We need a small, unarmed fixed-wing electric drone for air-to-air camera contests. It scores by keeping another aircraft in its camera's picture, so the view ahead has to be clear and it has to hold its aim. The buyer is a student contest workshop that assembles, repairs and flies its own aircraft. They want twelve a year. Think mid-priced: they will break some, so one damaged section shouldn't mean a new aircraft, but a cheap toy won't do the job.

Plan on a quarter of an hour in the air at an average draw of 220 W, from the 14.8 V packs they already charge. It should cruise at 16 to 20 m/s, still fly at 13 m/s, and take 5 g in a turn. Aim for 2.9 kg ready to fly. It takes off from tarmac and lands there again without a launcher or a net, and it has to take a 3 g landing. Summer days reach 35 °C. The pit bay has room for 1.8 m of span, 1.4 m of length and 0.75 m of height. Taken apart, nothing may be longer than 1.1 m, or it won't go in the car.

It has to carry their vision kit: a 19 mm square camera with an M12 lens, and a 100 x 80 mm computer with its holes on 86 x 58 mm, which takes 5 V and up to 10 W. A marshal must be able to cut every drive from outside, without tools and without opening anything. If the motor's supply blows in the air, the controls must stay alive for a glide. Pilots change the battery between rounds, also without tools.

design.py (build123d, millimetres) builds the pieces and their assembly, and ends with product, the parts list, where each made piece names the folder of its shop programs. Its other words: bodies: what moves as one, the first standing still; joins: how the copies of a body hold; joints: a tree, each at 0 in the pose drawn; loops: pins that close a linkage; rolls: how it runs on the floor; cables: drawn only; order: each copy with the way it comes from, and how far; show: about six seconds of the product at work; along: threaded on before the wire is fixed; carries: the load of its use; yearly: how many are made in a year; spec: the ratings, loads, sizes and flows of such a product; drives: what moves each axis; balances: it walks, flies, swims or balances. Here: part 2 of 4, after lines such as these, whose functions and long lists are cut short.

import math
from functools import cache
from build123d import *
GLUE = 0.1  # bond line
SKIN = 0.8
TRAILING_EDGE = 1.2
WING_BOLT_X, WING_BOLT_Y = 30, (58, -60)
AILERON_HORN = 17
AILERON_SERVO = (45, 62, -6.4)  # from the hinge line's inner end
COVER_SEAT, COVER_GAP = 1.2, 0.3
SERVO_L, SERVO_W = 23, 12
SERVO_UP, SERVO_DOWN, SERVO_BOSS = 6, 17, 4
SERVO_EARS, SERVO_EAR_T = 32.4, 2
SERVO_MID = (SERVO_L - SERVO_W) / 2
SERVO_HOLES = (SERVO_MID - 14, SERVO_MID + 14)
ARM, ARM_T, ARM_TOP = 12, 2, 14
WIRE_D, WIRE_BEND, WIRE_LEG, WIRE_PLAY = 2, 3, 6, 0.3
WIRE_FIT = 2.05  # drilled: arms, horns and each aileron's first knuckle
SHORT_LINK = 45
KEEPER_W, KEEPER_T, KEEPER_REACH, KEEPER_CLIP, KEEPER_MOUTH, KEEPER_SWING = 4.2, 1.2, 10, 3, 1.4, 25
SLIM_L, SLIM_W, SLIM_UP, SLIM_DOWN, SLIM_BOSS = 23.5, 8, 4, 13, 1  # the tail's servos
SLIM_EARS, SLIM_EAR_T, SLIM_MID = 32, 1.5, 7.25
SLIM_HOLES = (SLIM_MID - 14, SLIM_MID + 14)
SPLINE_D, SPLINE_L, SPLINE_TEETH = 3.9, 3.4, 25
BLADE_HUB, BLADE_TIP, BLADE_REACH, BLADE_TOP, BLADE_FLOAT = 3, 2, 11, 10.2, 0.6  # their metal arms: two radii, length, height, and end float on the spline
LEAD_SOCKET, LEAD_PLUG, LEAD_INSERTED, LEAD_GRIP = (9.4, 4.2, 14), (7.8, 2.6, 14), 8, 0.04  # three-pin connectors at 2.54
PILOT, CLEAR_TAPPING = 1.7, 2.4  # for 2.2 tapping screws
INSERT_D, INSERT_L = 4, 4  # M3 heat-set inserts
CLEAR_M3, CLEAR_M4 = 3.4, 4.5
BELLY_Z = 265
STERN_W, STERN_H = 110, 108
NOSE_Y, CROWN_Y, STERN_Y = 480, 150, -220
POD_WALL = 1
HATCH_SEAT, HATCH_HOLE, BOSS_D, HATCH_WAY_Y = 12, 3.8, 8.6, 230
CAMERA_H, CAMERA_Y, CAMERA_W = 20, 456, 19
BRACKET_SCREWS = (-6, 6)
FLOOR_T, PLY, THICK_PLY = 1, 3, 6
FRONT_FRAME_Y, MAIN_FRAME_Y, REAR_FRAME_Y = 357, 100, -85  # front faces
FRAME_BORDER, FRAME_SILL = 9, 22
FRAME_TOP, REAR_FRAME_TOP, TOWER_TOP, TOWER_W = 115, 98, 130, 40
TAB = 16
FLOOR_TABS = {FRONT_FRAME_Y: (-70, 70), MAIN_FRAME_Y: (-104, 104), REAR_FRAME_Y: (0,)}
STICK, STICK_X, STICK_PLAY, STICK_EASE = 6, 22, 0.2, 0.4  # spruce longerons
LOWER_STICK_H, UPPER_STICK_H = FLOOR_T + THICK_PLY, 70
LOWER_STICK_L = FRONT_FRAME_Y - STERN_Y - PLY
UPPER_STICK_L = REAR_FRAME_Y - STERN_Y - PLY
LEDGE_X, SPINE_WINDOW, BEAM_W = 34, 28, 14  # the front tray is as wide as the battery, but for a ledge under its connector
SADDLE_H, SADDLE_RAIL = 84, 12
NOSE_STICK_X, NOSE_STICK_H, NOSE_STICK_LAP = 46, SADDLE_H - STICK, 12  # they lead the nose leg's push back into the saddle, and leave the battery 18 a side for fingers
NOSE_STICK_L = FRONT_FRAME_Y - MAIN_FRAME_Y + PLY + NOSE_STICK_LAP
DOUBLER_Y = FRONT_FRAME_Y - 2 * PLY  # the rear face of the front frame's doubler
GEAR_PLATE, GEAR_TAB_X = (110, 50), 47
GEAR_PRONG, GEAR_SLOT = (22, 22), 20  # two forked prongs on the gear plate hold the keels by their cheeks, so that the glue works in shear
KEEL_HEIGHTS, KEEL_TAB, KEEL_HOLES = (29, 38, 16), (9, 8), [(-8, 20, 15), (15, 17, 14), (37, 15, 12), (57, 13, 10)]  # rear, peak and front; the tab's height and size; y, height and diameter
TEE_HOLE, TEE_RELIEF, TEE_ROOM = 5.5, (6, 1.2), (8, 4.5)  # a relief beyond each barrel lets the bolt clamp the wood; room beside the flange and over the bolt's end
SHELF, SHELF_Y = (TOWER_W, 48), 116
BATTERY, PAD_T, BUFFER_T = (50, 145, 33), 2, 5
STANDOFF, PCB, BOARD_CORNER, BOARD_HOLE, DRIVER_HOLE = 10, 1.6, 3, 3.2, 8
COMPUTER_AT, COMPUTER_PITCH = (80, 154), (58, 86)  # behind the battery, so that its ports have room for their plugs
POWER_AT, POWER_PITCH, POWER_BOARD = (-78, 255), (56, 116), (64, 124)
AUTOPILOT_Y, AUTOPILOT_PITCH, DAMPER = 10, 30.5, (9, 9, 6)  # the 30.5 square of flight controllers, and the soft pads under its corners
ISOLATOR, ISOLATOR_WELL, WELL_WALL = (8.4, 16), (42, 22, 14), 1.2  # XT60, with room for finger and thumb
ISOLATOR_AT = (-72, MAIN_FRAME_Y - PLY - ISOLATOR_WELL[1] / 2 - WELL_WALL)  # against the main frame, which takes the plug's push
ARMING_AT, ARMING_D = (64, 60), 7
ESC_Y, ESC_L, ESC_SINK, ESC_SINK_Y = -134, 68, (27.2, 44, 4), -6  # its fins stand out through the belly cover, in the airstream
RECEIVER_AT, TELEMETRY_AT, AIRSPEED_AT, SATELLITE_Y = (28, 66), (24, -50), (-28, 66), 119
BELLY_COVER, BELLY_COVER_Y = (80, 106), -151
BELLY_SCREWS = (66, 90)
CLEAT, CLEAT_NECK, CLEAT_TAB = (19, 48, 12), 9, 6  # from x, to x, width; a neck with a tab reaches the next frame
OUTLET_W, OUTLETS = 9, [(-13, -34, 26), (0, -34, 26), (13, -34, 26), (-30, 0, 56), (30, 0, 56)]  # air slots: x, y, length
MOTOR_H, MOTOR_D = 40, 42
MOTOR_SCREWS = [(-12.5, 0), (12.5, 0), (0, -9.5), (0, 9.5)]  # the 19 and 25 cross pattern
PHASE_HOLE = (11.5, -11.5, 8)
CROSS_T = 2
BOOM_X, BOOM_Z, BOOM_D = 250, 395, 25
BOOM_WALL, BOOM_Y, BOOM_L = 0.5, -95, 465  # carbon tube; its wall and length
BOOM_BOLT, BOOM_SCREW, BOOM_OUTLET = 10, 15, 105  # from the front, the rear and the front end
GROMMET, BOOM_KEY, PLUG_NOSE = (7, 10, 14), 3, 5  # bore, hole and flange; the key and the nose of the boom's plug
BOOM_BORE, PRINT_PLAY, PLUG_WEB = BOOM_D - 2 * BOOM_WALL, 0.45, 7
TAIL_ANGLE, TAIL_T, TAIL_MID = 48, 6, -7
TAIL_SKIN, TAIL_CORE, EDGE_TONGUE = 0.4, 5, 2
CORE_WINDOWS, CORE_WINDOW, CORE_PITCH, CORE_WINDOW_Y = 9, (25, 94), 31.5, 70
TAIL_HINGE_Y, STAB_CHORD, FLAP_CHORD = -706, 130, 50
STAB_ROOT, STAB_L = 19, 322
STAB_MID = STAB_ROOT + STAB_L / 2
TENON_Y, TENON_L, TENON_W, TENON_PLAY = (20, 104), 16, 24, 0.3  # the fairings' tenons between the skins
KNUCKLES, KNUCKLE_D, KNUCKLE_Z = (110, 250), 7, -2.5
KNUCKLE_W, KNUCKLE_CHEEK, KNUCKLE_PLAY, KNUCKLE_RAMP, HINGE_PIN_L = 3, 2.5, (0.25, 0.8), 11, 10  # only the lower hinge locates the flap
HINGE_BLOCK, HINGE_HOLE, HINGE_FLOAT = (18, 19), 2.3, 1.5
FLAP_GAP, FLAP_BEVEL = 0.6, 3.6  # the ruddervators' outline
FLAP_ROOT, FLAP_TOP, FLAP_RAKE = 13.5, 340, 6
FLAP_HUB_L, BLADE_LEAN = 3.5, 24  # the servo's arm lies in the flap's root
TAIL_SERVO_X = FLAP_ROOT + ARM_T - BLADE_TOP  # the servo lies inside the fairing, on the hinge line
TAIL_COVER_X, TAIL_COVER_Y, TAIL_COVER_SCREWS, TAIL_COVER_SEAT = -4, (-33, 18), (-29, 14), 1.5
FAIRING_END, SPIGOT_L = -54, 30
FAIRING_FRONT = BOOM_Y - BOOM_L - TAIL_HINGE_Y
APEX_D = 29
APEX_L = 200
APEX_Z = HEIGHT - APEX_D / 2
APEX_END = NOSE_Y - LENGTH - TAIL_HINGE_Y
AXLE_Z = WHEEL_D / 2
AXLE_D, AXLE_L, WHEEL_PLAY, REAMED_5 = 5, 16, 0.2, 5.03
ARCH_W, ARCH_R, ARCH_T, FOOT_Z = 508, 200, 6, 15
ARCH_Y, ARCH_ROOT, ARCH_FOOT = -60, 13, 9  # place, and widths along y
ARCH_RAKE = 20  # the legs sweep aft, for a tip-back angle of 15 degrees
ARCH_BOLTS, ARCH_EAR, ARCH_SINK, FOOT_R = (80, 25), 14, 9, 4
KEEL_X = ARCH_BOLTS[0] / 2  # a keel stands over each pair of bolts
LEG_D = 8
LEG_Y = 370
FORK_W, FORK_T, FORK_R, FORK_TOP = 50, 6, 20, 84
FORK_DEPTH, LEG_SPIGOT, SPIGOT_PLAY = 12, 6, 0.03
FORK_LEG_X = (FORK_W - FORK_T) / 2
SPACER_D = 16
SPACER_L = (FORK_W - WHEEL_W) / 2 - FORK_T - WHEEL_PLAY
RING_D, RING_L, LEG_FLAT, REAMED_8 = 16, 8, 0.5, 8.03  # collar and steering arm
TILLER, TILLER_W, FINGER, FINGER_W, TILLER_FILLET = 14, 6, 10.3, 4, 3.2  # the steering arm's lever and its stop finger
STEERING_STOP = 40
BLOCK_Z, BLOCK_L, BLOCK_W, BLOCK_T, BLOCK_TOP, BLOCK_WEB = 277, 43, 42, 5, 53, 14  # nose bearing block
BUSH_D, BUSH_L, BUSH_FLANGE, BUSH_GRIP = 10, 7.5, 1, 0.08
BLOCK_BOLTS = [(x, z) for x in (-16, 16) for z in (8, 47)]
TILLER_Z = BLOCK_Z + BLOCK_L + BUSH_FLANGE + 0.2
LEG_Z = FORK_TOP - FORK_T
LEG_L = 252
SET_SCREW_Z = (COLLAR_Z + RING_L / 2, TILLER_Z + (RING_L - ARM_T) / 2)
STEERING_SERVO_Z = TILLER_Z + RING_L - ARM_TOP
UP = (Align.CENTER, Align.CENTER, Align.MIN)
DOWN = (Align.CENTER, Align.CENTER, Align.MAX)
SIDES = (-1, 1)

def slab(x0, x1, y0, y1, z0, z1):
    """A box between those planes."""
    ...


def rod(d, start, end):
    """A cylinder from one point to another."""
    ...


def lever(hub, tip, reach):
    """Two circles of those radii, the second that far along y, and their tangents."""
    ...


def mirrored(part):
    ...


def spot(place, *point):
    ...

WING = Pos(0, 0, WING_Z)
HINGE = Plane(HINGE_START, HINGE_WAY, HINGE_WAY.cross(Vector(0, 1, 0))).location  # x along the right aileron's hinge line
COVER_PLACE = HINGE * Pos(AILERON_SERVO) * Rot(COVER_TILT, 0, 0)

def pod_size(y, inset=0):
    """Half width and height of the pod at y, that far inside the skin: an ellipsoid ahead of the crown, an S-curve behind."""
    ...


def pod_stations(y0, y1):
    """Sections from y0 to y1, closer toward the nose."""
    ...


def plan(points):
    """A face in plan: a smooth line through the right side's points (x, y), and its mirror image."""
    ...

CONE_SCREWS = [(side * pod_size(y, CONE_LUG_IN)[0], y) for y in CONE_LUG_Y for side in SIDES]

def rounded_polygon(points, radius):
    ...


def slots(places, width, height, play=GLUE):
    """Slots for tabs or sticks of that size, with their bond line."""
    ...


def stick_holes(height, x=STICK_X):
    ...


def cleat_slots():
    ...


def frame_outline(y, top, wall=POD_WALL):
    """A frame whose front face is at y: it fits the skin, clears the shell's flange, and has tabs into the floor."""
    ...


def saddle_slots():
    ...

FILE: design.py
def make_rear_frame():
    with BuildPart() as frame:
        with BuildSketch():
            add(frame_outline(REAR_FRAME_Y, REAR_FRAME_TOP))
            add(rounded_polygon([(-62, FRAME_SILL), (62, FRAME_SILL), (56, 64), (-56, 64)], 6), mode=Mode.SUBTRACT)
            with Locations((0, 81)):
                RectangleRounded(28, 18, 6, mode=Mode.SUBTRACT)
            add([stick_holes(UPPER_STICK_H), saddle_slots(), cleat_slots()], mode=Mode.SUBTRACT)
            add(slots([(side * GEAR_TAB_X, FLOOR_T + THICK_PLY / 2) for side in SIDES], TAB, THICK_PLY), mode=Mode.SUBTRACT)
        extrude(amount=PLY)
    return frame.part


def motor_holes():
    """About the motor's axis: its screws, the end of its shaft and its leads."""
    with BuildSketch() as holes:
        with Locations(*MOTOR_SCREWS):
            Circle(CLEAR_M3 / 2)
        Circle(4.5)
        with Locations(PHASE_HOLE[:2]):
            Circle(PHASE_HOLE[2] / 2)
    return holes.sketch


def firewall_outline():
    with BuildSketch() as outline:
        Ellipse(*pod_size(STERN_Y, POD_WALL + GLUE))
        split(bisect_by=Plane.XZ.offset(-FLOOR_T), keep=Keep.BOTTOM)
        add(Pos(0, MOTOR_H) * motor_holes(), mode=Mode.SUBTRACT)
    return outline.sketch


def make_firewall():
    with BuildPart() as wall:
        extrude(firewall_outline(), PLY, dir=(0, 0, 1))
    return wall.part


def make_firewall_doubler():
    with BuildPart() as wall:
        with BuildSketch():
            add(firewall_outline())
            add([stick_holes(LOWER_STICK_H), stick_holes(UPPER_STICK_H), cleat_slots()], mode=Mode.SUBTRACT)
            with Locations(*[(side * 35, MOTOR_H) for side in SIDES]):
                SlotOverall(42, 16, rotation=90, mode=Mode.SUBTRACT)
            with Locations((0, 82)):
                SlotOverall(32, 24, rotation=90, mode=Mode.SUBTRACT)
                Rectangle(STERN_W, STERN_H, align=(Align.CENTER, Align.MIN), mode=Mode.SUBTRACT)  # it ends above the upper longerons
        extrude(amount=PLY)
    return wall.part


def make_motor_cross():
    """Spreads the pull of the motor's screws over the inside of the firewall."""
    with BuildPart() as cross:
        with BuildSketch():
            SlotOverall(44, 12)
            SlotOverall(40, 12, rotation=90)
            Circle(9)
            add(motor_holes(), mode=Mode.SUBTRACT)
        extrude(amount=CROSS_T)
    return cross.part


def corners(x, y, across, along):
    return [(x + i * across / 2, y + k * along / 2) for i in SIDES for k in SIDES]


ARCH_HOLES = corners(0, 0, *ARCH_BOLTS)
BOARD_HOLES = corners(*COMPUTER_AT, *COMPUTER_PITCH) + corners(*POWER_AT, *POWER_PITCH)


def make_floor():
    with BuildPart() as floor:
        with BuildSketch():
            add(plan([(pod_size(y)[0], y) for y in pod_stations(STERN_Y, NOSE_Y)]))
            add(slots([(x, y - PLY / 2) for y, xs in FLOOR_TABS.items() for x in xs], TAB, PLY), mode=Mode.SUBTRACT)
            for places, d in (([(x, ARCH_Y + y) for x, y in ARCH_HOLES], TEE_HOLE), ([(0, LEG_Y)], LEG_D + 2), ([ARMING_AT], ARMING_D + GLUE), (CONE_SCREWS + [(0, CAMERA_Y + y) for y in BRACKET_SCREWS], CLEAR_TAPPING)):
                with Locations(*places):
                    Circle(d / 2, mode=Mode.SUBTRACT)
            with Locations(*BOARD_HOLES):  # a driver reaches the boards' screws through these, which drain the pod too
                Circle(DRIVER_HOLE / 2, mode=Mode.SUBTRACT)
            with Locations(ISOLATOR_AT):
                RectangleRounded(*ISOLATOR_WELL[:2], 3, mode=Mode.SUBTRACT)
            with Locations((0, BELLY_COVER_Y)):
                RectangleRounded(*[size + 2 * COVER_GAP for size in BELLY_COVER], 6 + COVER_GAP, mode=Mode.SUBTRACT)
        extrude(amount=FLOOR_T)
    return floor.part


def make_belly_cover():
    """Flush in the floor; the speed controller lies on it with its fins through the window, and comes down with it."""
    with BuildPart() as cover:
        with BuildSketch():
            RectangleRounded(*BELLY_COVER, 6)
            with GridLocations(*BELLY_SCREWS, 2, 2):
                Circle(CLEAR_TAPPING / 2, mode=Mode.SUBTRACT)
            for x, y, length in OUTLETS:
                with Locations((x, y)):
                    SlotOverall(length, OUTLET_W, rotation=90, mode=Mode.SUBTRACT)
            with Locations((0, ESC_Y + ESC_SINK_Y - BELLY_COVER_Y)):
                RectangleRounded(*[size + 2 * COVER_GAP for size in ESC_SINK[:2]], 0.5, mode=Mode.SUBTRACT)
        extrude(amount=FLOOR_T)
    return cover.part


def make_cover_cleat():
    """Origin: its screw. It spans from a lower longeron to the floor, and its tab in the next frame places it."""
    reach = REAR_FRAME_Y - PLY - BELLY_COVER_Y - BELLY_SCREWS[1] / 2
    with BuildPart() as cleat:
        with BuildSketch():
            with Locations(((CLEAT[0] + CLEAT[1] - BELLY_SCREWS[0]) / 2, 0)):
                RectangleRounded(CLEAT[1] - CLEAT[0], CLEAT[2], 1)
            Rectangle(CLEAT_NECK, reach, align=(Align.CENTER, Align.MIN))
            Rectangle(CLEAT_TAB, reach + PLY, align=(Align.CENTER, Align.MIN))
            Circle(PILOT / 2, mode=Mode.SUBTRACT)
        extrude(amount=THICK_PLY)
    return cleat.part


def make_gear_plate():
    with BuildPart() as plate:
        with BuildSketch() as outline:
            Rectangle(*GEAR_PLATE)
            fillet(outline.vertices().group_by(Axis.Y)[-1], 3)
            with Locations(*[(side * KEEL_X, GEAR_PLATE[1] / 2) for side in SIDES]):
                RectangleRounded(GEAR_PRONG[0], 2 * GEAR_PRONG[1], 4)
            add(slots([(side * KEEL_X, GEAR_PLATE[1] / 2 + GEAR_PRONG[1]) for side in SIDES], PLY, 2 * GEAR_SLOT, STICK_PLAY), mode=Mode.SUBTRACT)
            with Locations(*[(side * GEAR_TAB_X, -GEAR_PLATE[1] / 2) for side in SIDES]):
                Rectangle(TAB, 2 * PLY)
            RectangleRounded(34, 28, 6, mode=Mode.SUBTRACT)
            with Locations(*ARCH_HOLES):
                Circle(TEE_HOLE / 2, mode=Mode.SUBTRACT)
        extrude(amount=THICK_PLY)
    return plate.part


def make_keel():
    """x is the pod's y, and y the height. It spans from the rear frame to the main frame, and takes the twist that the wheels' drag puts on the gear plate."""
    back, front, deck = REAR_FRAME_Y, MAIN_FRAME_Y - PLY, FLOOR_T + THICK_PLY
    toe, heel = ARCH_Y - ARCH_BOLTS[1] / 2 - TEE_ROOM[0], ARCH_Y + GEAR_PLATE[1] / 2 + GEAR_PRONG[1] - GEAR_SLOT
    with BuildPart() as keel:
        with BuildSketch():
            foot = [(back - PLY, FRAME_SILL), (back, FRAME_SILL), (back, deck), (heel, deck), (heel, FLOOR_T), (front, FLOOR_T)]
            Polygon(*foot, *zip((front, heel, back - PLY), KEEL_HEIGHTS[::-1]), align=None)
            with Locations((front, KEEL_TAB[0])):
                Rectangle(2 * PLY, KEEL_TAB[1])
            with Locations(((toe + heel) / 2, deck)):  # over both tee nuts, and clear of the plate's face, which it would peel
                SlotOverall(heel - toe, 2 * TEE_ROOM[1], mode=Mode.SUBTRACT)
            for y, height, d in KEEL_HOLES:
                with Locations((y, height)):
                    Circle(d / 2, mode=Mode.SUBTRACT)
        extrude(amount=PLY)
    return keel.part


WING_BOLTS = [(side * WING_BOLT_X, y) for side in SIDES for y in WING_BOLT_Y]


def make_wing_saddle():
    front, back = MAIN_FRAME_Y - PLY, REAR_FRAME_Y
    with BuildPart() as saddle:
        with BuildSketch():
            with Locations((0, (front + back) / 2)):
                with GridLocations(2 * WING_BOLT_X, 0, 2, 1):
                    Rectangle(SADDLE_RAIL, front - back + 2 * PLY)
                with GridLocations(0, front - back - 8, 1, 2):
                    Rectangle(2 * WING_BOLT_X + SADDLE_RAIL + 8, 8)
            with Locations(*[(side * (WING_BOLT_X + NOSE_STICK_X + STICK / 2) / 2, front) for side in SIDES]):  # shoulders for the nose longerons
                Rectangle(NOSE_STICK_X + STICK / 2 - WING_BOLT_X, NOSE_STICK_LAP, align=(Align.CENTER, Align.MAX))
            with Locations(*WING_BOLTS):
                Circle(12)
                Circle(TEE_HOLE / 2, mode=Mode.SUBTRACT)
        extrude(amount=THICK_PLY)
    return saddle.part


def make_front_tray():
    """A spine under the battery, and beams for the computer and the power board; the computer's rear one lies against the main frame."""
    front, back = DOUBLER_Y, MAIN_FRAME_Y
    outer = [BOARD_HOLES[k] for k in (2, 3, 4, 5)]
    with BuildPart() as tray:
        with BuildSketch():
            with Locations((0, back)):
                Rectangle(BATTERY[0], front - back, align=(Align.CENTER, Align.MIN))
                Rectangle(LEDGE_X, outer[2][1] - back, align=(Align.MAX, Align.MIN))
                Rectangle(outer[0][0], outer[0][1] - back, align=Align.MIN)
            with Locations((0, back - PLY)):
                Rectangle(TAB, FRONT_FRAME_Y - back + PLY, align=(Align.CENTER, Align.MIN))
            for x, y in outer:
                with Locations((x / 2, y)):
                    SlotCenterToCenter(abs(x), BEAM_W)
            for y, length in ((153, 70), (228, 46), (282, 46), (332, 22)):
                with Locations((0, y)):
                    RectangleRounded(SPINE_WINDOW, length, 6, mode=Mode.SUBTRACT)
            with Locations(*BOARD_HOLES):
                Circle(CLEAR_M3 / 2, mode=Mode.SUBTRACT)
        extrude(amount=PLY)
    return tray.part


def make_rear_tray():
    """Lies on the lower longerons, between the frames and between the keels."""
    front, back, width = MAIN_FRAME_Y - PLY, REAR_FRAME_Y, 2 * (KEEL_X - GLUE) - PLY
    with BuildPart() as tray:
        with BuildSketch():
            with Locations((0, (front + back) / 2)):
                Rectangle(width, front - back - 2 * GLUE)
            for y, length in ((62, 54), (AUTOPILOT_Y, 20), (-45, 60)):
                with Locations((0, y)):
                    RectangleRounded(30, length, 6, mode=Mode.SUBTRACT)
            with Locations(*[(side * width / 2, AUTOPILOT_Y) for side in SIDES]):
                RectangleRounded(24, 72, 8, mode=Mode.SUBTRACT)
        extrude(amount=FLOOR_T)
    return tray.part


def make_receiver_shelf():
    with BuildPart() as shelf:
        with BuildSketch():
            RectangleRounded(*SHELF, 8)
            with Locations((0, SATELLITE_Y - SHELF_Y)):
                Circle(9, mode=Mode.SUBTRACT)
            add(slots([(0, MAIN_FRAME_Y - PLY / 2 - SHELF_Y)], TAB, PLY), mode=Mode.SUBTRACT)
        extrude(amount=PLY)
    return shelf.part


def longeron(length):
    with BuildPart() as stick:
        Box(STICK, STICK, length, align=UP)
        chamfer(stick.edges().filter_by(Plane.XY), STICK_EASE)  # sanded, to find the frames' holes
    return stick.part


def make_lower_longeron():
    return longeron(LOWER_STICK_L)


def make_upper_longeron():
    return longeron(UPPER_STICK_L)


def make_nose_longeron():
    return longeron(NOSE_STICK_L)


def make_battery_pad():
    with BuildPart() as pad:
        with BuildSketch():
            RectangleRounded(BATTERY[0] - 4, BATTERY[1] - 5, 4)
        extrude(amount=PAD_T)
    return pad.part


def make_battery_buffer():
    """Origin: the middle of the edge that stands on the tray."""
    with BuildPart() as buffer:
        with BuildSketch():
            RectangleRounded(BATTERY[0], PAD_T + BATTERY[2], 2, align=(Align.CENTER, Align.MIN))
        extrude(amount=BUFFER_T)
    return buffer.part


def make_camera_bracket():
    """Origin: on the floor, under the camera."""
    axis = CAMERA_H - FLOOR_T
    with BuildPart() as bracket:
        Box(CAMERA_W + 5, 20, 6, align=UP)
        for side in SIDES:
            with BuildSketch(Plane.YZ.offset(side * CAMERA_W / 2)):
                Polygon((-10, 0), (10, 0), (5, axis), (-5, axis), align=None)
                with Locations((0, axis)):
                    Circle(5)
                    Circle(1.2, mode=Mode.SUBTRACT)
            extrude(amount=side * 2.5)
        with Locations(*[(0, y, 6) for y in BRACKET_SCREWS]):
            Hole(PILOT / 2)
    return bracket.part


def make_isolator_well():
    """Holds the isolating socket so that its plug is pulled from under the belly. Its front wall is bonded to the main frame."""
    w, l, h = ISOLATOR_WELL
    with BuildPart() as well:
        with BuildSketch():
            with Locations((0, l / 2 + WELL_WALL)):
                RectangleRounded(w + 8, l + 4 + WELL_WALL, 3, align=(Align.CENTER, Align.MAX))
        extrude(amount=WELL_WALL)
        with BuildSketch():
            RectangleRounded(w + 2 * WELL_WALL, l + 2 * WELL_WALL, 3 + WELL_WALL)
        extrude(amount=h + WELL_WALL)
        with BuildSketch():
            Rectangle(ISOLATOR[0] + 3, ISOLATOR[1] + 3)
        extrude(amount=h + 9)
        with BuildSketch():
            RectangleRounded(w, l, 3)
        extrude(amount=h, mode=Mode.SUBTRACT)
        extrude(slots([(0, 0)], *ISOLATOR), h + 9, mode=Mode.SUBTRACT)
    return well.part


def make_power_board():
    """Two 6 V servo rails and a 5 V computer rail, each behind a fuse, and the five servo plugs."""
    with BuildPart() as board:
        with BuildSketch():
            RectangleRounded(*POWER_BOARD, BOARD_CORNER)
            with GridLocations(*POWER_PITCH, 2, 2):
                Circle(BOARD_HOLE / 2, mode=Mode.SUBTRACT)
        extrude(amount=PCB)
    return board.part


# ---------------------------------------------------------------- booms and tail (origin: the left boom's axis, abreast of the hinge)

TAIL = Pos(-BOOM_X, TAIL_HINGE_Y, BOOM_Z) * Rot(0, -TAIL_ANGLE, 0)
TAIL_UP = Vector(math.sin(math.radians(TAIL_ANGLE)), 0, math.cos(math.radians(TAIL_ANGLE)))  # the vertical, in the tail's frame
TAIL_IN, TAIL_OUT = TAIL_MID - TAIL_T / 2, TAIL_MID + TAIL_T / 2
APEX = Pos(0, TAIL_HINGE_Y, APEX_Z)
SLIM_PLACE = Pos(TAIL_SERVO_X, 0, KNUCKLE_Z) * Rot(0, 90, 0) * Rot(0, 0, 180)  # the servo's output is on the hinge line, its longer end aft
BLADE_PLACE = SLIM_PLACE * Rot(0, 0, BLADE_LEAN)
STUB_POCKETS = ((34, 61), (63, 90))
EDGE_Y = STAB_CHORD - TAIL_T / 2  # where the skins end and the leading edge begins


def boom_key(more):
    return slab(BOOM_BORE / 2 - 0.6, BOOM_D, -BOOM_KEY / 2 - more, BOOM_KEY / 2 + more, -1, BOOM_KEY + more)


def make_boom():
    """Roll-wrapped carbon tube, ordered cut and drilled. Origin: the front end; z runs aft and y up."""
    with BuildPart() as boom:
        with BuildSketch():
            Circle(BOOM_D / 2)
            Circle(BOOM_BORE / 2, mode=Mode.SUBTRACT)
        extrude(amount=BOOM_L)
        add(rod(CLEAR_M3, (0, -BOOM_D, BOOM_BOLT), (0, BOOM_D, BOOM_BOLT)), mode=Mode.SUBTRACT)
        add(rod(CLEAR_M3, (0, 0, BOOM_L - BOOM_SCREW), (0, BOOM_D, BOOM_L - BOOM_SCREW)), mode=Mode.SUBTRACT)
        add([rod(GROMMET[1], (0, 0, BOOM_OUTLET), (0, -BOOM_D, BOOM_OUTLET)), boom_key(GLUE)], mode=Mode.SUBTRACT)
    return boom.part


def make_boom_plug():
    """Bonded in the boom's front end, up to its shoulder and with its key in the notch. Its nose finds the wing's socket, and its web takes the bolt's squeeze."""
    r, end = BOOM_BORE / 2 - GLUE, BOOM_BOLT + PLUG_WEB / 2
    with BuildPart() as plug:
        with BuildSketch(Plane.XZ):
            Polygon((r - 1.5, -PLUG_NOSE), (BOOM_D / 2, -1), (BOOM_D / 2, 0), (r, 0), (r, end - 1), (r - 0.3, end), (r - 1, end), (r - 1, -1), (r - 2.6, -PLUG_NOSE), align=None)
        revolve(axis=Axis.Z)
        add(slab(-PLUG_WEB / 2, PLUG_WEB / 2, -r, r, end - PLUG_WEB, end) & rod(2 * r - 1, (0, 0, 0), (0, 0, end)))
        add(boom_key(0) & rod(BOOM_D, (0, 0, 0), (0, 0, end)))
        add(rod(CLEAR_M3, (0, -BOOM_D, BOOM_BOLT), (0, BOOM_D, BOOM_BOLT)), mode=Mode.SUBTRACT)
    return plug.part


def stub_pockets(x0, x1, spans):
    """Hollows of a stub that carries on the stabiliser's section."""
    return [slab(x0, x1, y0, y1, TAIL_IN + SKIN, TAIL_OUT - SKIN) for y0, y1 in spans]


def stabiliser_section():
    """In y and z of the tail's frame: a flat plate with a round nose."""
    with BuildSketch() as section:
        with Locations((FLAP_GAP, TAIL_MID)):
            Rectangle(STAB_CHORD - FLAP_GAP - TAIL_T / 2, TAIL_T, align=(Align.MIN, Align.CENTER))
        with Locations((STAB_CHORD - TAIL_T / 2, TAIL_MID)):
            Circle(TAIL_T / 2)
    return section.sketch


def tenons(x, way):
    """Two tenons that reach from x that way along the span, in between a stabiliser's skins."""
    with BuildPart() as pair:
        with Locations(*[(x + way * TENON_L / 2, y, TAIL_MID) for y in TENON_Y]):
            Box(TENON_L, TENON_W, TAIL_CORE)
        chamfer(pair.edges().group_by(Axis.X)[-1 if way > 0 else 0], 0.4)
    return pair.solids()


def tenon_hollows(x0, x1):
    return [slab(x0, x1, y - TENON_W / 2 + 1, y + TENON_W / 2 - 1, TAIL_MID - TAIL_CORE / 2 + 1, TAIL_MID + TAIL_CORE / 2 - 1) for y in TENON_Y]


def stabiliser_plan(front):
    """From the hinge gap to that y. Origin: the middle of the span, so that the same pieces serve both sides."""
    with BuildSketch() as outline:
        with Locations((0, FLAP_GAP)):
            Rectangle(STAB_L, front - FLAP_GAP, align=(Align.CENTER, Align.MIN))
    return outline.sketch


HINGE_NOTCHES = [(x - STAB_MID, 0) for x in KNUCKLES]
CHEEK_ROOM = KNUCKLE_W / 2 + max(KNUCKLE_PLAY) + KNUCKLE_CHEEK + 0.5


def make_stabiliser_core():
    """A foam lattice with notches for the tenons and the hinge blocks."""
    with BuildPart() as core:
        with BuildSketch():
            add(stabiliser_plan(EDGE_Y - EDGE_TONGUE))
            with Locations(*HINGE_NOTCHES):
                Rectangle(HINGE_BLOCK[0] + 2 * HINGE_FLOAT, 2 * HINGE_BLOCK[1] + GLUE, mode=Mode.SUBTRACT)
            add(slots([(side * STAB_L / 2, y) for side in SIDES for y in TENON_Y], 2 * TENON_L, TENON_W, TENON_PLAY), mode=Mode.SUBTRACT)
            with Locations((0, CORE_WINDOW_Y)):
                with GridLocations(CORE_PITCH, 0, CORE_WINDOWS, 1):
                    RectangleRounded(*CORE_WINDOW, 6, mode=Mode.SUBTRACT)
        extrude(amount=TAIL_CORE)
    return core.part


def make_inner_tail_skin():
    with BuildPart() as skin:
        extrude(stabiliser_plan(EDGE_Y), TAIL_SKIN)
    return skin.part


def make_outer_tail_skin():
    """Notched for the hinges' eyes, with the blocks' float."""
    with BuildPart() as skin:
        with BuildSketch():
            add(stabiliser_plan(EDGE_Y))
            with Locations(*HINGE_NOTCHES):
                Rectangle(2 * (CHEEK_ROOM + HINGE_FLOAT), KNUCKLE_D + 1, mode=Mode.SUBTRACT)
                Rectangle(KNUCKLE_W + 2 * HINGE_FLOAT, 2 * KNUCKLE_RAMP, mode=Mode.SUBTRACT)
        extrude(amount=TAIL_SKIN)
    return skin.part


def leading_edge_section():
    with BuildSketch() as section:
        Circle(TAIL_T / 2)
        split(bisect_by=Plane.XZ, keep=Keep.BOTTOM)
        Rectangle(TAIL_CORE, EDGE_TONGUE, align=(Align.CENTER, Align.MAX))
    return section.sketch


def make_leading_edge():
    """A half-round moulding with a tongue that goes between the skins; centred, along z."""
    with BuildPart() as edge:
        extrude(leading_edge_section(), STAB_L / 2, both=True)
    return edge.part


def knuckle(way):
    """In y and z: a hinge eye on the outer face, faired forward (1) or aft (-1) into the panel."""
    with BuildSketch() as eye:
        with Locations((0, KNUCKLE_Z)):
            Circle(KNUCKLE_D / 2)
        Polygon(*[(0, KNUCKLE_Z), (way * 4.5, TAIL_MID), (way * KNUCKLE_RAMP, TAIL_MID), (way * KNUCKLE_RAMP, TAIL_OUT - 1), (way * 1.6, KNUCKLE_Z + 3.1)][::way], align=None)
    return eye.sketch


def make_hinge_block():
    """Slides in between the skins. It floats along the span, and gets its thin glue last, when the flap sits on its servo."""
    with BuildPart() as block:
        with BuildSketch(Plane.XY.offset(TAIL_MID)):
            RectangleRounded(HINGE_BLOCK[0], 2 * HINGE_BLOCK[1], 2.5)
            split(bisect_by=Plane.XZ.offset(-FLAP_GAP), keep=Keep.BOTTOM)
        extrude(amount=TAIL_CORE / 2, both=True)
        chamfer(block.edges().filter_by(Axis.X).group_by(Axis.Y)[-1], 0.6)
        add(rod(KNUCKLE_D + 1, (-CHEEK_ROOM, 0, KNUCKLE_Z), (CHEEK_ROOM, 0, KNUCKLE_Z)), mode=Mode.SUBTRACT)
        extrude(Plane.YZ * knuckle(1), KNUCKLE_W / 2, both=True)
        add(rod(HINGE_HOLE, (-KNUCKLE_W, 0, KNUCKLE_Z), (KNUCKLE_W, 0, KNUCKLE_Z)), mode=Mode.SUBTRACT)
    return block.part

@cache
def make_left_ruddervator():
    root = Plane(BLADE_PLACE).offset(BLADE_TOP - ARM_T)
    flat = -16  # parallel so far, then tapered
    with BuildSketch() as section:
        Polygon((-FLAP_GAP, TAIL_OUT), (flat, TAIL_OUT), (-FLAP_CHORD, TAIL_MID + TRAILING_EDGE / 2), (-FLAP_CHORD, TAIL_MID - TRAILING_EDGE / 2), (flat, TAIL_IN), (-FLAP_GAP - FLAP_BEVEL, TAIL_IN), align=None)
    with BuildSketch() as hollow:  # open at both ends for the powder
        Polygon((-5.4, TAIL_OUT - SKIN), (flat, TAIL_OUT - SKIN), (-FLAP_CHORD + 10, TAIL_MID + 0.5), (-FLAP_CHORD + 10, TAIL_MID - 0.5), (flat, TAIL_IN + SKIN), (-5.4, TAIL_IN + SKIN), align=None)
    with BuildSketch() as nose:  # hollow too, between the root and the hinges
        Polygon((-2.2, TAIL_OUT - SKIN), (-6, TAIL_OUT - SKIN), (-6, TAIL_IN + SKIN), (-4.8, TAIL_IN + SKIN), align=None)
    with BuildPart() as flap:
        extrude(Plane.YZ.offset(FLAP_ROOT) * section.sketch, FLAP_TOP - FLAP_ROOT, dir=(1, 0, 0))
        for x, play in zip(KNUCKLES, KNUCKLE_PLAY):
            for side in SIDES:
                extrude(Plane.YZ.offset(x + side * (KNUCKLE_W / 2 + play)) * knuckle(-1), KNUCKLE_CHEEK, dir=(side, 0, 0))
        extrude(Plane.YZ * hollow.sketch, FLAP_TOP + 1, dir=(1, 0, 0), mode=Mode.SUBTRACT)
        extrude(root * lever(BLADE_HUB + 1.1, BLADE_TIP + 0.8, BLADE_REACH), FLAP_HUB_L, dir=(1, 0, 0))  # the hub, with a pocket for the servo's arm
        extrude(root * lever(BLADE_HUB + GLUE, BLADE_TIP + GLUE, BLADE_REACH), ARM_T + GLUE, dir=(1, 0, 0), mode=Mode.SUBTRACT)
        for x0, x1 in zip((FLAP_ROOT, *KNUCKLES), (*KNUCKLES, FLAP_TOP)):
            extrude(Plane.YZ.offset(x0 + 8) * nose.sketch, x1 - x0 - 16, dir=(1, 0, 0), mode=Mode.SUBTRACT)
        for x, play in zip(KNUCKLES, KNUCKLE_PLAY):
            add(rod(KNUCKLE_D + 1, (x - KNUCKLE_W / 2 - play, 0, KNUCKLE_Z), (x + KNUCKLE_W / 2 + play, 0, KNUCKLE_Z)), mode=Mode.SUBTRACT)
            add(rod(WIRE_D + 2 * GLUE, (x - 10, 0, KNUCKLE_Z), (x + 10, 0, KNUCKLE_Z)), mode=Mode.SUBTRACT)
        with BuildSketch():  # raked, so that the two flaps pass each other under the apex
            Polygon((FLAP_TOP, 0), (FLAP_TOP - FLAP_RAKE, -FLAP_CHORD - 1), (FLAP_TOP + 1, -FLAP_CHORD - 1), (FLAP_TOP + 1, 0), align=None)
        extrude(amount=TAIL_IN - 1, mode=Mode.SUBTRACT)
    return flap.part


def make_right_ruddervator():
    return mirrored(make_left_ruddervator())


@cache
def make_left_tail_fairing():
    """The boom's end: it plugs into the tube, houses the servo and carries the panel on two tenons."""
    bore, spigot = BOOM_D - 2 * SKIN, BOOM_BORE - PRINT_PLAY
    screw = Vector(0, FAIRING_FRONT + BOOM_SCREW, 0)
    with BuildPart() as room:
        with BuildSketch():
            Polygon((0, FAIRING_END + 1.2), (bore / 2, FAIRING_END + 1.2), (bore / 2, FAIRING_FRONT - 4), (spigot / 2 - 1.2, FAIRING_FRONT - 2), (spigot / 2 - 1.2, FAIRING_FRONT + SPIGOT_L), (0, FAIRING_FRONT + SPIGOT_L), align=None)
        revolve(axis=Axis.Y)
        add([slab(TAIL_COVER_X, TAIL_COVER_X + 7, y - 2.7, y + 2.7, -BOOM_D, top) for y, top in zip(TAIL_COVER_SCREWS, (BOOM_D, 3))], mode=Mode.SUBTRACT)  # bars for the cover; the lead passes the front one
        add([slab(0, BOOM_D, y - 1.5, y + 1.5, -BOOM_D, TAIL_OUT + 0.2) for y in TENON_Y], mode=Mode.SUBTRACT)  # a rib behind each tenon
        add(rod(BOSS_D, screw + TAIL_UP * 6, screw + TAIL_UP * BOOM_D), mode=Mode.SUBTRACT)
    with BuildPart() as fairing:
        with BuildSketch():
            Polygon((0, FAIRING_END), (BOOM_D / 2, FAIRING_END), (BOOM_D / 2, FAIRING_FRONT), (spigot / 2, FAIRING_FRONT), (spigot / 2, FAIRING_FRONT + SPIGOT_L - 1), (spigot / 2 - 0.4, FAIRING_FRONT + SPIGOT_L), (0, FAIRING_FRONT + SPIGOT_L), align=None)
        revolve(axis=Axis.Y)
        extrude(Plane.YZ * stabiliser_section(), STAB_ROOT, dir=(1, 0, 0))
        add(tenons(STAB_ROOT, 1))
        add(room.part, mode=Mode.SUBTRACT)
        holes = [slab(-BOOM_D, TAIL_COVER_X, TAIL_COVER_Y[0] - COVER_GAP, TAIL_COVER_Y[1] + COVER_GAP, -BOOM_D, BOOM_D)]
        holes += [rod(PILOT, (TAIL_COVER_X, y, 0), (TAIL_COVER_X + 6, y, 0)) for y in TAIL_COVER_SCREWS]
        holes.append(rod(2 * BLADE_HUB + 1.4, (0, 0, KNUCKLE_Z), (FLAP_ROOT, 0, KNUCKLE_Z)))
        holes.append(slab(FLAP_ROOT - 0.5, STAB_ROOT, 0, BLADE_HUB + 2, -BOOM_D, TAIL_OUT))  # for the flap's hub
        holes.append(rod(INSERT_D, screw + TAIL_UP * 5, screw + TAIL_UP * BOOM_D))
        add(holes + tenon_hollows(BOOM_D / 2, STAB_ROOT + TENON_L) + stub_pockets(10, STAB_ROOT, STUB_POCKETS), mode=Mode.SUBTRACT)
    return fairing.part


def make_right_tail_fairing():
    return mirrored(make_left_tail_fairing())


@cache
def make_left_tail_cover():
    """A part of the fairing's skin. The servo stands on its two posts."""
    y0, y1 = TAIL_COVER_Y
    middles = [-at - math.copysign(0.4, at) for at in SLIM_HOLES]
    posts = [slab(-BOOM_D, TAIL_SERVO_X, at - 2.3, at + 2.3, KNUCKLE_Z - SLIM_W / 2, KNUCKLE_Z + SLIM_W / 2) for at in middles]
    bosses = [rod(6.6, (-BOOM_D, at, 0), (TAIL_COVER_X, at, 0)) for at in TAIL_COVER_SCREWS]
    with BuildPart() as room:
        add([rod(BOOM_D - 2 * SKIN, (0, y0 - 1, 0), (0, y1 + 1, 0)), slab(TAIL_COVER_X, BOOM_D, y0 - 1, y1 + 1, -BOOM_D, BOOM_D)])
        add([*posts, *bosses], mode=Mode.SUBTRACT)
    with BuildPart() as cover:
        add(rod(BOOM_D, (0, y0, 0), (0, y1, 0)))
        add(room.part, mode=Mode.SUBTRACT)
        add(slab(-BOOM_D, BOOM_D, y0, y1, 0.9 - BOOM_D / 2, BOOM_D / 2 - 0.9), mode=Mode.INTERSECT)  # no feather edges
        add([SLIM_PLACE * rod(PILOT, (0, at, 0), (0, at, -6)) for at in SLIM_HOLES], mode=Mode.SUBTRACT)
        add([rod(d, (-BOOM_D, at, 0), (TAIL_COVER_X - seat, at, 0)) for at in TAIL_COVER_SCREWS for d, seat in ((CLEAR_TAPPING, 0), (4.8, TAIL_COVER_SEAT))], mode=Mode.SUBTRACT)
    return cover.part


def make_right_tail_cover():
    return mirrored(make_left_tail_cover())


def make_apex_fairing():
    """Origin: on its axis, abreast of the hinge. A round-ended tube with a stub and two tenons for each panel."""
    left = APEX.inverse() * TAIL
    top = STAB_ROOT + STAB_L
    both = lambda shapes: [left * s for s in shapes] + [(left * s).mirror(Plane.YZ) for s in shapes]

    def capsule(d, length):
        with BuildPart() as body:
            with BuildSketch():
                with Locations((0, APEX_END + APEX_L / 2)):
                    SlotOverall(length, d, rotation=90)
                split(bisect_by=Plane.YZ)
            revolve(axis=Axis.Y)
        return body.part

    with BuildPart() as stub:
        extrude(Plane.YZ.offset(top) * stabiliser_section(), 14, dir=(1, 0, 0))
        add(tenons(top, -1))
    with BuildPart() as room:
        add(capsule(APEX_D - 2 * SKIN, APEX_L - 2 * SKIN))
        add([slab(-APEX_D, APEX_D, y - 0.6, y + 0.6, -APEX_D, APEX_D) for y in TENON_Y], mode=Mode.SUBTRACT)  # a bulkhead behind each pair of tenons
    with BuildPart() as apex:
        add(capsule(APEX_D, APEX_L))
        add(both([stub.part]))
        add(room.part, mode=Mode.SUBTRACT)
        add(both(tenon_hollows(top - TENON_L, top + 4) + stub_pockets(top, top + 6, STUB_POCKETS)), mode=Mode.SUBTRACT)
        add([rod(5, (0, y, -APEX_D), (0, y, 0)) for y in (-30, 55, 118)], mode=Mode.SUBTRACT)  # ways out for powder and rain
    return apex.part


# ---------------------------------------------------------------- landing gear and links

ARCH_FLAT = ARCH_W / 2 - ARCH_R  # half of the flat top
ARCH_DROP = BELLY_Z - ARCH_R - FOOT_Z  # the upright foot


def arch_seat():
    """The flat top in plan, with an ear for each bolt."""
    with BuildSketch() as seat:
        Rectangle(2 * ARCH_FLAT, ARCH_ROOT)
        with GridLocations(ARCH_BOLTS[0], 0, 2, 1):
            SlotCenterToCenter(ARCH_BOLTS[1], ARCH_EAR, rotation=90)
        fillet([v for v in seat.vertices() if abs(abs(v.Y) - ARCH_ROOT / 2) < 0.01 and abs(v.X) < ARCH_FLAT - 1], 2)
    return seat.sketch


def make_main_arch():
    """Origin: the middle of the top face."""
    centre = Pos(ARCH_FLAT, 0, -ARCH_R)
    with BuildPart() as taper:
        for k in range(10):
            with BuildSketch(Plane(centre * Rot(0, 10 * k, 0) * Pos(0, -ARCH_RAKE * k / 9, ARCH_R - ARCH_T / 2) * Rot(0, 90, 0))):
                Rectangle(2 * ARCH_T, ARCH_ROOT + (ARCH_FOOT - ARCH_ROOT) * k / 9)
        loft()
    with BuildPart() as leg:
        with BuildSketch(Plane.XZ):
            with Locations((ARCH_FLAT, -ARCH_R)):
                Circle(ARCH_R)
                Circle(ARCH_R - ARCH_T, mode=Mode.SUBTRACT)
        extrude(amount=ARCH_ROOT + ARCH_RAKE, both=True)
        add(taper.part, mode=Mode.INTERSECT)
        with BuildSketch(Plane.YZ.offset(ARCH_W / 2)) as foot:
            with Locations((-ARCH_RAKE, -ARCH_R)):
                Rectangle(ARCH_FOOT, ARCH_DROP, align=(Align.CENTER, Align.MAX))
            fillet(foot.vertices().group_by(Axis.Y)[0], FOOT_R)
            with Locations((-ARCH_RAKE, AXLE_Z - BELLY_Z)):
                Circle(2, mode=Mode.SUBTRACT)  # M4
        extrude(amount=-ARCH_T)
    with BuildPart() as arch:
        extrude(arch_seat(), ARCH_T, dir=(0, 0, -1))
        add([leg.part, leg.part.mirror(Plane.YZ)])
        with Locations(*[Pos(x, y, -ARCH_T) * Rot(180, 0, 0) for x, y in ARCH_HOLES]):
            CounterSinkHole(CLEAR_M4 / 2, ARCH_SINK / 2, ARCH_T, 90)
        with Locations(*[(x, y, -TEE_RELIEF[1]) for x, y in ARCH_HOLES]):  # drilled from above, for the tee nuts' barrels
            CounterSinkHole(CLEAR_M4 / 2, TEE_RELIEF[0] / 2, ARCH_T, 118)
    return arch.part


def make_nose_fork():
    """Origin: the middle of the top face."""
    legs = FORK_TOP - FOOT_Z
    with BuildPart() as fork:
        with BuildSketch(Plane.XZ):
            RectangleRounded(FORK_W, 3 * legs, FORK_R, align=(Align.CENTER, Align.MAX))
            with Locations((0, -FORK_T)):
                RectangleRounded(FORK_W - 2 * FORK_T, 2 * legs, FORK_R - FORK_T, align=(Align.CENTER, Align.MAX), mode=Mode.SUBTRACT)
            Rectangle(2 * FORK_W, 2 * legs, mode=Mode.INTERSECT)
        extrude(amount=FORK_DEPTH / 2, both=True)
        Hole(LEG_SPIGOT / 2, FORK_T + 1)
        add(rod(REAMED_5, (-FORK_W, 0, AXLE_Z - FORK_TOP), (FORK_W, 0, AXLE_Z - FORK_TOP)), mode=Mode.SUBTRACT)
        add(rod(3, (FORK_LEG_X, 0, -legs), (FORK_LEG_X, 0, AXLE_Z - FORK_TOP)), mode=Mode.SUBTRACT)  # M3, for the axle's set screw
        add(rod(WIRE_D, (0, -FORK_DEPTH, -FORK_T / 2), (0, FORK_DEPTH, -FORK_T / 2)), mode=Mode.SUBTRACT)
    return fork.part


def make_nose_leg():
    """Origin: the end of the spigot. A flat under each set screw."""
    with BuildPart() as leg:
        with BuildSketch(Plane.XZ):
            r, s = LEG_D / 2, (LEG_SPIGOT - SPIGOT_PLAY) / 2
            Polygon((0, 0), (s - 0.4, 0), (s, 0.4), (s, FORK_T), (r, FORK_T), (r, LEG_L - 0.5), (r - 0.5, LEG_L), (0, LEG_L), align=None)
        revolve(axis=Axis.Z)
        with Locations(*[(0, LEG_D - LEG_FLAT, z - LEG_Z) for z in SET_SCREW_Z]):
            Box(LEG_D, LEG_D, 5, mode=Mode.SUBTRACT)
        add(rod(WIRE_D, (0, -LEG_D, FORK_T / 2), (0, LEG_D, FORK_T / 2)), mode=Mode.SUBTRACT)
    return leg.part


def make_leg_collar():
    with BuildPart() as collar:
        Cylinder(RING_D / 2, RING_L, align=UP)
        Cylinder(REAMED_8 / 2, RING_L, align=UP, mode=Mode.SUBTRACT)
        chamfer(collar.edges().filter_by(GeomType.CIRCLE), 0.3)
        add(rod(3, (0, 0, RING_L / 2), (0, RING_D, RING_L / 2)), mode=Mode.SUBTRACT)  # M3
    return collar.part


def tiller_outline():
    """The hub, the lever ahead of it and the stop finger behind."""
    with BuildSketch() as outline:
        Circle(RING_D / 2)
        for reach, width in ((TILLER, TILLER_W), (-FINGER, FINGER_W)):
            with Locations((0, reach / 2)):
                SlotCenterToCenter(abs(reach), width, rotation=90)
        fillet([v for v in outline.vertices() if abs(math.hypot(v.X, v.Y) - RING_D / 2) < 0.01 and abs(v.Y) > 1], TILLER_FILLET)
    return outline.sketch


def make_steering_arm():
    with BuildPart() as arm:
        Cylinder(RING_D / 2, RING_L, align=UP)
        extrude(Plane.XY.offset(RING_L) * tiller_outline(), ARM_T, dir=(0, 0, -1))
        with Locations((0, 0, RING_L)):
            Hole(REAMED_8 / 2)
        chamfer(arm.edges().group_by(Axis.Z)[0].sort_by(SortBy.RADIUS)[0], 0.3)
        with Locations((0, TILLER, RING_L)):
            Hole(WIRE_FIT / 2)
        add(rod(3, (0, 0, SET_SCREW_Z[1] - TILLER_Z), (0, RING_D, SET_SCREW_Z[1] - TILLER_Z)), mode=Mode.SUBTRACT)  # M3
    return arm.part


def make_nose_bearing_block():
    """Origin: on the leg's axis, at the lower bush. Its shelf carries the steering servo, and two cheeks stop the steering arm's finger."""
    back, shelf = FRONT_FRAME_Y - LEG_Y, STEERING_SERVO_Z - BLOCK_Z
    reach, ahead = SHORT_LINK + SERVO_HOLES[1] + 4, TILLER - ARM
    with BuildSketch() as swing:  # what the arm's hub and finger sweep
        with PolarLocations(0, 2, -90 - STEERING_STOP, 2 * STEERING_STOP, endpoint=True):
            Rectangle(-back, FINGER_W, align=(Align.MIN, Align.CENTER))
        Polygon((0, 0), (-8.5, back + 3), (-6, back - 1), (6, back - 1), (8.5, back + 3), align=None)
        Circle(FINGER - 0.5)
    with BuildPart() as block:
        with BuildSketch():
            Circle(7.5)
            Rectangle(BLOCK_WEB, -back, align=(Align.CENTER, Align.MAX))
        extrude(amount=BLOCK_L)
        with BuildSketch():
            with Locations((0, back)):
                Rectangle(BLOCK_W, BLOCK_T, align=(Align.CENTER, Align.MIN))
        extrude(amount=BLOCK_TOP)
        with BuildSketch(Plane.XY.offset(shelf - 5)):
            with Locations((0, back)):
                Rectangle(23, 9, align=(Align.CENTER, Align.MIN))
        extrude(amount=BLOCK_TOP - shelf + 5)
        extrude(Plane.XY.offset(BLOCK_L) * swing.sketch, BLOCK_TOP, dir=(0, 0, 1), mode=Mode.SUBTRACT)
        with BuildSketch(Plane.XY.offset(shelf)):
            Polygon((0, back), (BLOCK_W / 2, back), (reach, ahead - 9), (reach, ahead + 9), (30, ahead + 9), (0, 4), align=None)
            with Locations((SHORT_LINK + SERVO_MID, ahead)):
                Rectangle(SERVO_L + 0.4, SERVO_W + 0.5, mode=Mode.SUBTRACT)
            with Locations(*[(SHORT_LINK + x, ahead) for x in SERVO_HOLES]):
                Circle(PILOT / 2, mode=Mode.SUBTRACT)
        extrude(amount=-5)
        Cylinder(BUSH_D / 2, BLOCK_L, align=UP, mode=Mode.SUBTRACT)
        chamfer(block.edges().filter_by(GeomType.CIRCLE).filter_by(lambda e: abs(e.radius - BUSH_D / 2) < 0.01), 0.4)
        add([rod(CLEAR_M3, (x, back, z), (x, back + BLOCK_T, z)) for x, z in BLOCK_BOLTS], mode=Mode.SUBTRACT)
    return block.part


def make_wheel_spacer():
    with BuildPart() as spacer:
        Cylinder(SPACER_D / 2, SPACER_L, align=UP)
        chamfer(spacer.edges().filter_by(GeomType.CIRCLE), 0.3)
        Cylinder((AXLE_D + 0.1) / 2, SPACER_L, align=UP, mode=Mode.SUBTRACT)
    return spacer.part


def pushrod(length):
    """Wire with both ends bent down: the legs stand at y = 0 and y = -length."""
    with BuildPart() as wire:
        with BuildLine(Plane.YZ):
            FilletPolyline((0, -WIRE_LEG), (0, WIRE_BEND), (-length, WIRE_BEND), (-length, -WIRE_LEG), radius=WIRE_BEND)
        with BuildSketch(Plane.XY.offset(-WIRE_LEG)):
            Circle(WIRE_D / 2)
        sweep()
    return wire.part


AILERON_SERVO_PLACE = WING * COVER_PLACE * Rot(0, 90, 0)
AILERON_PINS = (spot(AILERON_SERVO_PLACE, ARM, 0, ARM_TOP), spot(WING * HINGE, AILERON_SERVO[0] + ARM_TOP, 0, -AILERON_HORN))
LONG_LINK = (AILERON_PINS[0] - AILERON_PINS[1]).length


def make_aileron_pushrod():
    return pushrod(LONG_LINK)


def make_short_pushrod():
    return pushrod(SHORT_LINK)


# ---------------------------------------------------------------- bought units, to their catalogue sizes

def make_tube(outside, bore, length):
    """Roll-wrapped carbon tube, centred, along x."""
    with BuildPart() as tube:
        with BuildSketch(Plane.YZ):
            Circle(outside / 2)
            Circle(bore / 2, mode=Mode.SUBTRACT)
        extrude(amount=length / 2, both=True)
        chamfer(tube.edges().filter_by(GeomType.CIRCLE).group_by(SortBy.RADIUS)[-1], 0.5)
    return tube.part


def make_pin(d, length):
    with BuildPart() as pin:
        Cylinder(d / 2, length, align=UP)
        chamfer(pin.edges().filter_by(GeomType.CIRCLE), d / 10)
    return pin.part


def make_spring_pin():
    with BuildPart() as pin:
        Cylinder(WIRE_D / 2, FORK_DEPTH, align=UP)
        Cylinder(WIRE_D / 2 - 0.4, FORK_DEPTH, align=UP, mode=Mode.SUBTRACT)
        Box(WIRE_D, 0.2, FORK_DEPTH, align=(Align.MIN, Align.CENTER, Align.MIN), mode=Mode.SUBTRACT)
    return pin.part


def make_keeper(hand):
    """A swing-in rod clip, in its pushrod's frame. Its eye takes the leg behind the horn; swung in from x * hand, its jaws snap round the shank."""
    top, root = -2 * WIRE_PLAY - ARM_T, KEEPER_CLIP - KEEPER_REACH
    with BuildPart() as keeper:
        with BuildSketch(Plane.XY.offset(top)):
            Circle(KEEPER_W / 2)
            Polygon(*[(hand * x, y) for x, y in ((KEEPER_W / 2, 0), (-KEEPER_W / 2, 0), (-1.2, root), (-1.2, -KEEPER_REACH), (KEEPER_W / 2, -KEEPER_REACH))[::hand]], align=None)
            Circle(WIRE_D / 2 + 0.05, mode=Mode.SUBTRACT)
        extrude(amount=-KEEPER_T)
        with BuildSketch(Plane.XZ.offset(-root)):
            Polygon(*[(hand * x, z) for x, z in ((-1.2, top), (KEEPER_W / 2, top), (KEEPER_W / 2, WIRE_BEND + KEEPER_W / 2), (-1.2, WIRE_BEND + KEEPER_W / 2))[::hand]], align=None)
            with Locations((0, WIRE_BEND)):
                Circle(WIRE_D / 2, mode=Mode.SUBTRACT)
            with Locations((-hand * WIRE_D / 2, WIRE_BEND)):
                Rectangle(WIRE_D, KEEPER_MOUTH, mode=Mode.SUBTRACT)
        extrude(amount=KEEPER_CLIP)
    return keeper.part


def make_grommet():
    """As it sits, bent to the boom; in the boom's frame, at z = 0."""
    bore, hole, flange = (rod(d, (0, 0, 0), (0, -BOOM_D, 0)) for d in GROMMET)
    wall = lambda more: Pos(0, 0, -BOOM_D / 2) * make_ring(BOOM_BORE - more, BOOM_D + more, BOOM_D)
    rubber, groove = wall(3) & flange, wall(0) - hole
    with BuildPart() as grommet:
        add(rubber)
        add([groove, bore], mode=Mode.SUBTRACT)
    return grommet.part


def make_ring(bore, outside, length, align=UP):
    """Washers and inserts."""
    with BuildPart() as ring:
        Cylinder(outside / 2, length, align=align)
        Cylinder(bore / 2, length, align=align, mode=Mode.SUBTRACT)
    return ring.part


def screw(d, profile, top, key, depth):
    """Turned from its profile (r, z), with a hexagon socket, or a cross recess if key is 0."""
    with BuildPart() as body:
        with BuildSketch(Plane.XZ):
            Polygon(*profile, align=None)
        revolve(axis=Axis.Z)
        with BuildSketch(Plane.XY.offset(top)):
            if key:
                RegularPolygon(key / 2, 6, major_radius=False)
            else:
                Rectangle(d, d / 4)
                Rectangle(d / 4, d)
        extrude(amount=-depth, mode=Mode.SUBTRACT)
    return body.part


def shank(d, length):
    return [(0, -length), (0.38 * d, -length), (d / 2, 0.12 * d - length)]


def make_button_screw(length):
    return screw(3, [*shank(3, length), (1.5, 0), (2.85, 0), (2.85, 0.25), (2.6, 0.7), (2, 1.25), (1.25, 1.65), (0, 1.65)], 1.65, 2, 1.1)


def make_cap_screw(d, length):
    r, key = {3: (2.75, 2.5), 4: (3.5, 3)}[d]
    return screw(d, [*shank(d, length), (d / 2, 0), (r, 0), (r, 0.9 * d), (0.9 * r, d), (0, d)], d, key, 0.55 * d)


def make_countersunk_screw(length):
    return screw(4, [*shank(4, length), (2, -2.48), (4.48, 0), (0, 0)], 0, 2.5, 1.8)


def make_pan_screw(length):
    return screw(2, [*shank(2, length), (1, 0), (2, 0), (2, 0.7), (1.2, 1.6), (0, 1.6)], 1.6, 0, 1)


def make_tapping_screw():
    return screw(2.2, [(0, -6.5), (0.2, -6.5), (1.1, -4.7), (1.1, 0), (2.1, 0), (2.1, 1.05), (1.4, 1.8), (0, 1.8)], 1.8, 0, 1)


def make_thumb_screw(length):
    """DIN 464: a collar and a knurled head."""
    with BuildPart() as body:
        with BuildSketch(Plane.XZ):
            Polygon(*shank(3, length), (1.5, 0), (3, 0), (3, 5), (5.7, 5), (6, 5.3), (6, 7.2), (5.7, 7.5), (0, 7.5), align=None)
        revolve(axis=Axis.Z)
    return body.part


def make_set_screw():
    return screw(3, [*shank(3, 4), (1.5, 0), (0, 0)], 0, 1.5, 1.6)


def make_axle_screw():
    """Shoulder screw: the shoulder's end on z = 0, the M4 thread below it."""
    r = AXLE_D / 2 - 0.01
    return screw(4, [*shank(4, ARCH_T), (2, 0), (r, 0), (r, AXLE_L), (4.5, AXLE_L), (4.5, AXLE_L + 3.6), (4.1, AXLE_L + 4), (0, AXLE_L + 4)], AXLE_L + 4, 2.5, 2.5)


def make_nut(d, flats, height, collar=0):
    with BuildPart() as nut:
        with BuildSketch():
            RegularPolygon(flats / 2, 6, major_radius=False)
        extrude(amount=height)
        if collar:
            with Locations((0, 0, height)):
                Cone(0.47 * flats, 0.4 * flats, collar, align=UP)
        Cylinder(d / 2, height + collar, align=UP, mode=Mode.SUBTRACT)
    return nut.part


def make_standoff():
    with BuildPart() as standoff:
        with BuildSketch():
            RegularPolygon(2.75, 6, major_radius=False)
        extrude(amount=STANDOFF)
        with Locations((0, 0, STANDOFF)):
            Hole(1.5)
    return standoff.part


def make_tee_nut():
    """The four prongs that bite into the plywood are not drawn."""
    r, t = 7.5, 1.1
    with BuildPart() as nut:
        with BuildSketch():
            Circle(r)
            with PolarLocations(0, 4):
                Polygon((r - 3, 0), (r + 1.5, 0), (r, 4.5), align=None, mode=Mode.SUBTRACT)  # where a prong was cut out
        extrude(amount=t)
        with Locations((0, 0, t)):
            Cylinder(2.65, 8, align=DOWN)
            Hole(2)
    return nut.part


def make_bush():
    with BuildPart() as bush:
        with BuildSketch(Plane.XZ):
            bore, r, end = LEG_D / 2 + 0.03, (BUSH_D + BUSH_GRIP) / 2, BUSH_FLANGE - BUSH_L
            Polygon((bore, end), (r - 0.45, end), (r, end + 0.8), (r, 0), (7.5, 0), (7.5, BUSH_FLANGE), (bore + 0.3, BUSH_FLANGE), (bore, BUSH_FLANGE - 0.3), align=None)
        revolve(axis=Axis.Z)
    return bush.part


def make_servo_case():
    """The ears' underside on z = 0, the output on the z axis, the longer end toward y."""
    with BuildPart() as case:
        with BuildSketch(Plane.XY.offset(-SERVO_DOWN)):
            with Locations((0, SERVO_MID)):
                RectangleRounded(SERVO_W, SERVO_L, 0.8)
        extrude(amount=SERVO_DOWN + SERVO_UP)
        for z in (SERVO_UP - 3, 5 - SERVO_DOWN):  # seams between lid, middle and floor
            with BuildSketch(Plane.XY.offset(z)):
                with Locations((0, SERVO_MID)):
                    Rectangle(SERVO_W + 1, SERVO_L + 1)
                    Rectangle(SERVO_W - 0.5, SERVO_L - 0.5, mode=Mode.SUBTRACT)
            extrude(amount=0.25, mode=Mode.SUBTRACT)
        with BuildSketch():
            with Locations((0, SERVO_MID)):
                RectangleRounded(SERVO_W, SERVO_EARS, 1)
            with Locations(*[(0, y) for y in SERVO_HOLES]):
                Circle(1.15, mode=Mode.SUBTRACT)
        extrude(amount=SERVO_EAR_T)
        with BuildSketch(Plane.XY.offset(SERVO_UP)):
            Circle(5.7)
            with Locations((0, 5.5)):
                Circle(2.8)
        extrude(amount=SERVO_BOSS)
        with Locations((0, 0, SERVO_UP + SERVO_BOSS)):
            Hole(2.45, 6)
    return case.part


def make_servo_arm():
    """The output gear's shaft with the arm screwed on its spline, pointing to y."""
    with BuildPart() as arm:
        with BuildSketch(Plane.XZ):
            foot, hub = SERVO_UP + SERVO_BOSS - 5.9, SERVO_UP + SERVO_BOSS + 0.3
            Polygon((0, foot), (2.4, foot), (2.4, hub), (3.6, hub), (3.6, ARM_TOP), (1.8, ARM_TOP), (1.6, ARM_TOP + 0.9), (0, ARM_TOP + 0.9), align=None)
        revolve(axis=Axis.Z)
        with BuildSketch(Plane.XY.offset(ARM_TOP)):
            Polygon((-3.2, 0), (3.2, 0), (2.5, ARM), (-2.5, ARM), align=None)
            with Locations((0, ARM)):
                Circle(2.5)
                Circle(WIRE_FIT / 2, mode=Mode.SUBTRACT)
        extrude(amount=-ARM_T)
    return arm.part


def make_slim_servo_case():
    """Lies as the other servo does."""
    with BuildPart() as case:
        with BuildSketch(Plane.XY.offset(-SLIM_DOWN)):
            with Locations((0, SLIM_MID)):
                RectangleRounded(SLIM_W, SLIM_L, 0.8)
        extrude(amount=SLIM_DOWN + SLIM_UP)
        with BuildSketch():
            with Locations((0, SLIM_MID)):
                RectangleRounded(SLIM_W, SLIM_EARS, 1)
            with Locations(*[(0, y) for y in SLIM_HOLES]):
                Circle(1.15, mode=Mode.SUBTRACT)
        extrude(amount=SLIM_EAR_T)
        Cylinder(3, SLIM_UP + SLIM_BOSS, align=UP)
        with Locations((0, 0, SLIM_UP + SLIM_BOSS)):
            Hole(SPLINE_D / 2 + 0.03, 6)
    return case.part


def spline(z):
    with BuildSketch(Plane.XY.offset(z)) as teeth:
        Polygon(*[Vector(0, SPLINE_D / 2 - 0.2 * (k % 2)).rotate(Axis.Z, 180 * k / SPLINE_TEETH) for k in range(2 * SPLINE_TEETH)], align=None)
    return teeth.sketch


def make_slim_servo_shaft():
    with BuildPart() as shaft:
        with Locations((0, 0, SLIM_UP + SLIM_BOSS)):
            Cylinder(SPLINE_D / 2, 5.9, align=DOWN)
        extrude(spline(SLIM_UP + SLIM_BOSS), SPLINE_L, dir=(0, 0, 1))
    return shaft.part


def make_slim_servo_arm():
    """On the shaft's spline, pointing to y."""
    with BuildPart() as arm:
        extrude(Plane.XY.offset(BLADE_TOP) * lever(BLADE_HUB, BLADE_TIP, BLADE_REACH), ARM_T, dir=(0, 0, -1))
        with Locations((0, 0, BLADE_TOP)):
            Cylinder(BLADE_HUB, BLADE_TOP - SLIM_UP - SLIM_BOSS - BLADE_FLOAT, align=DOWN)
            with Locations((0, 0), (0, BLADE_REACH - 3), (0, BLADE_REACH)):
                Hole(0.8)
        extrude(spline(SLIM_UP + SLIM_BOSS), SPLINE_L + BLADE_FLOAT, dir=(0, 0, 1), mode=Mode.SUBTRACT)
    return arm.part


def keyed_section(less=0):
    """A three-pin plug's section: two bevelled corners are its key."""
    with BuildSketch() as section:
        Rectangle(LEAD_PLUG[0] - less, LEAD_PLUG[1] - less)
        chamfer(section.vertices().group_by(Axis.Y)[-1], 0.7)
    return section.sketch


def make_lead_socket():
    """The mouth on z = 0, facing z. Its shell grips the plug; the sprung contacts are not drawn."""
    with BuildPart() as socket:
        Box(*LEAD_SOCKET, align=DOWN)
        extrude(keyed_section(LEAD_GRIP), LEAD_INSERTED, dir=(0, 0, -1), mode=Mode.SUBTRACT)
    return socket.part


def make_lead_plug():
    with BuildPart() as plug:
        extrude(Plane.XY.offset(-LEAD_INSERTED) * keyed_section(), LEAD_PLUG[2], dir=(0, 0, 1))
    return plug.part
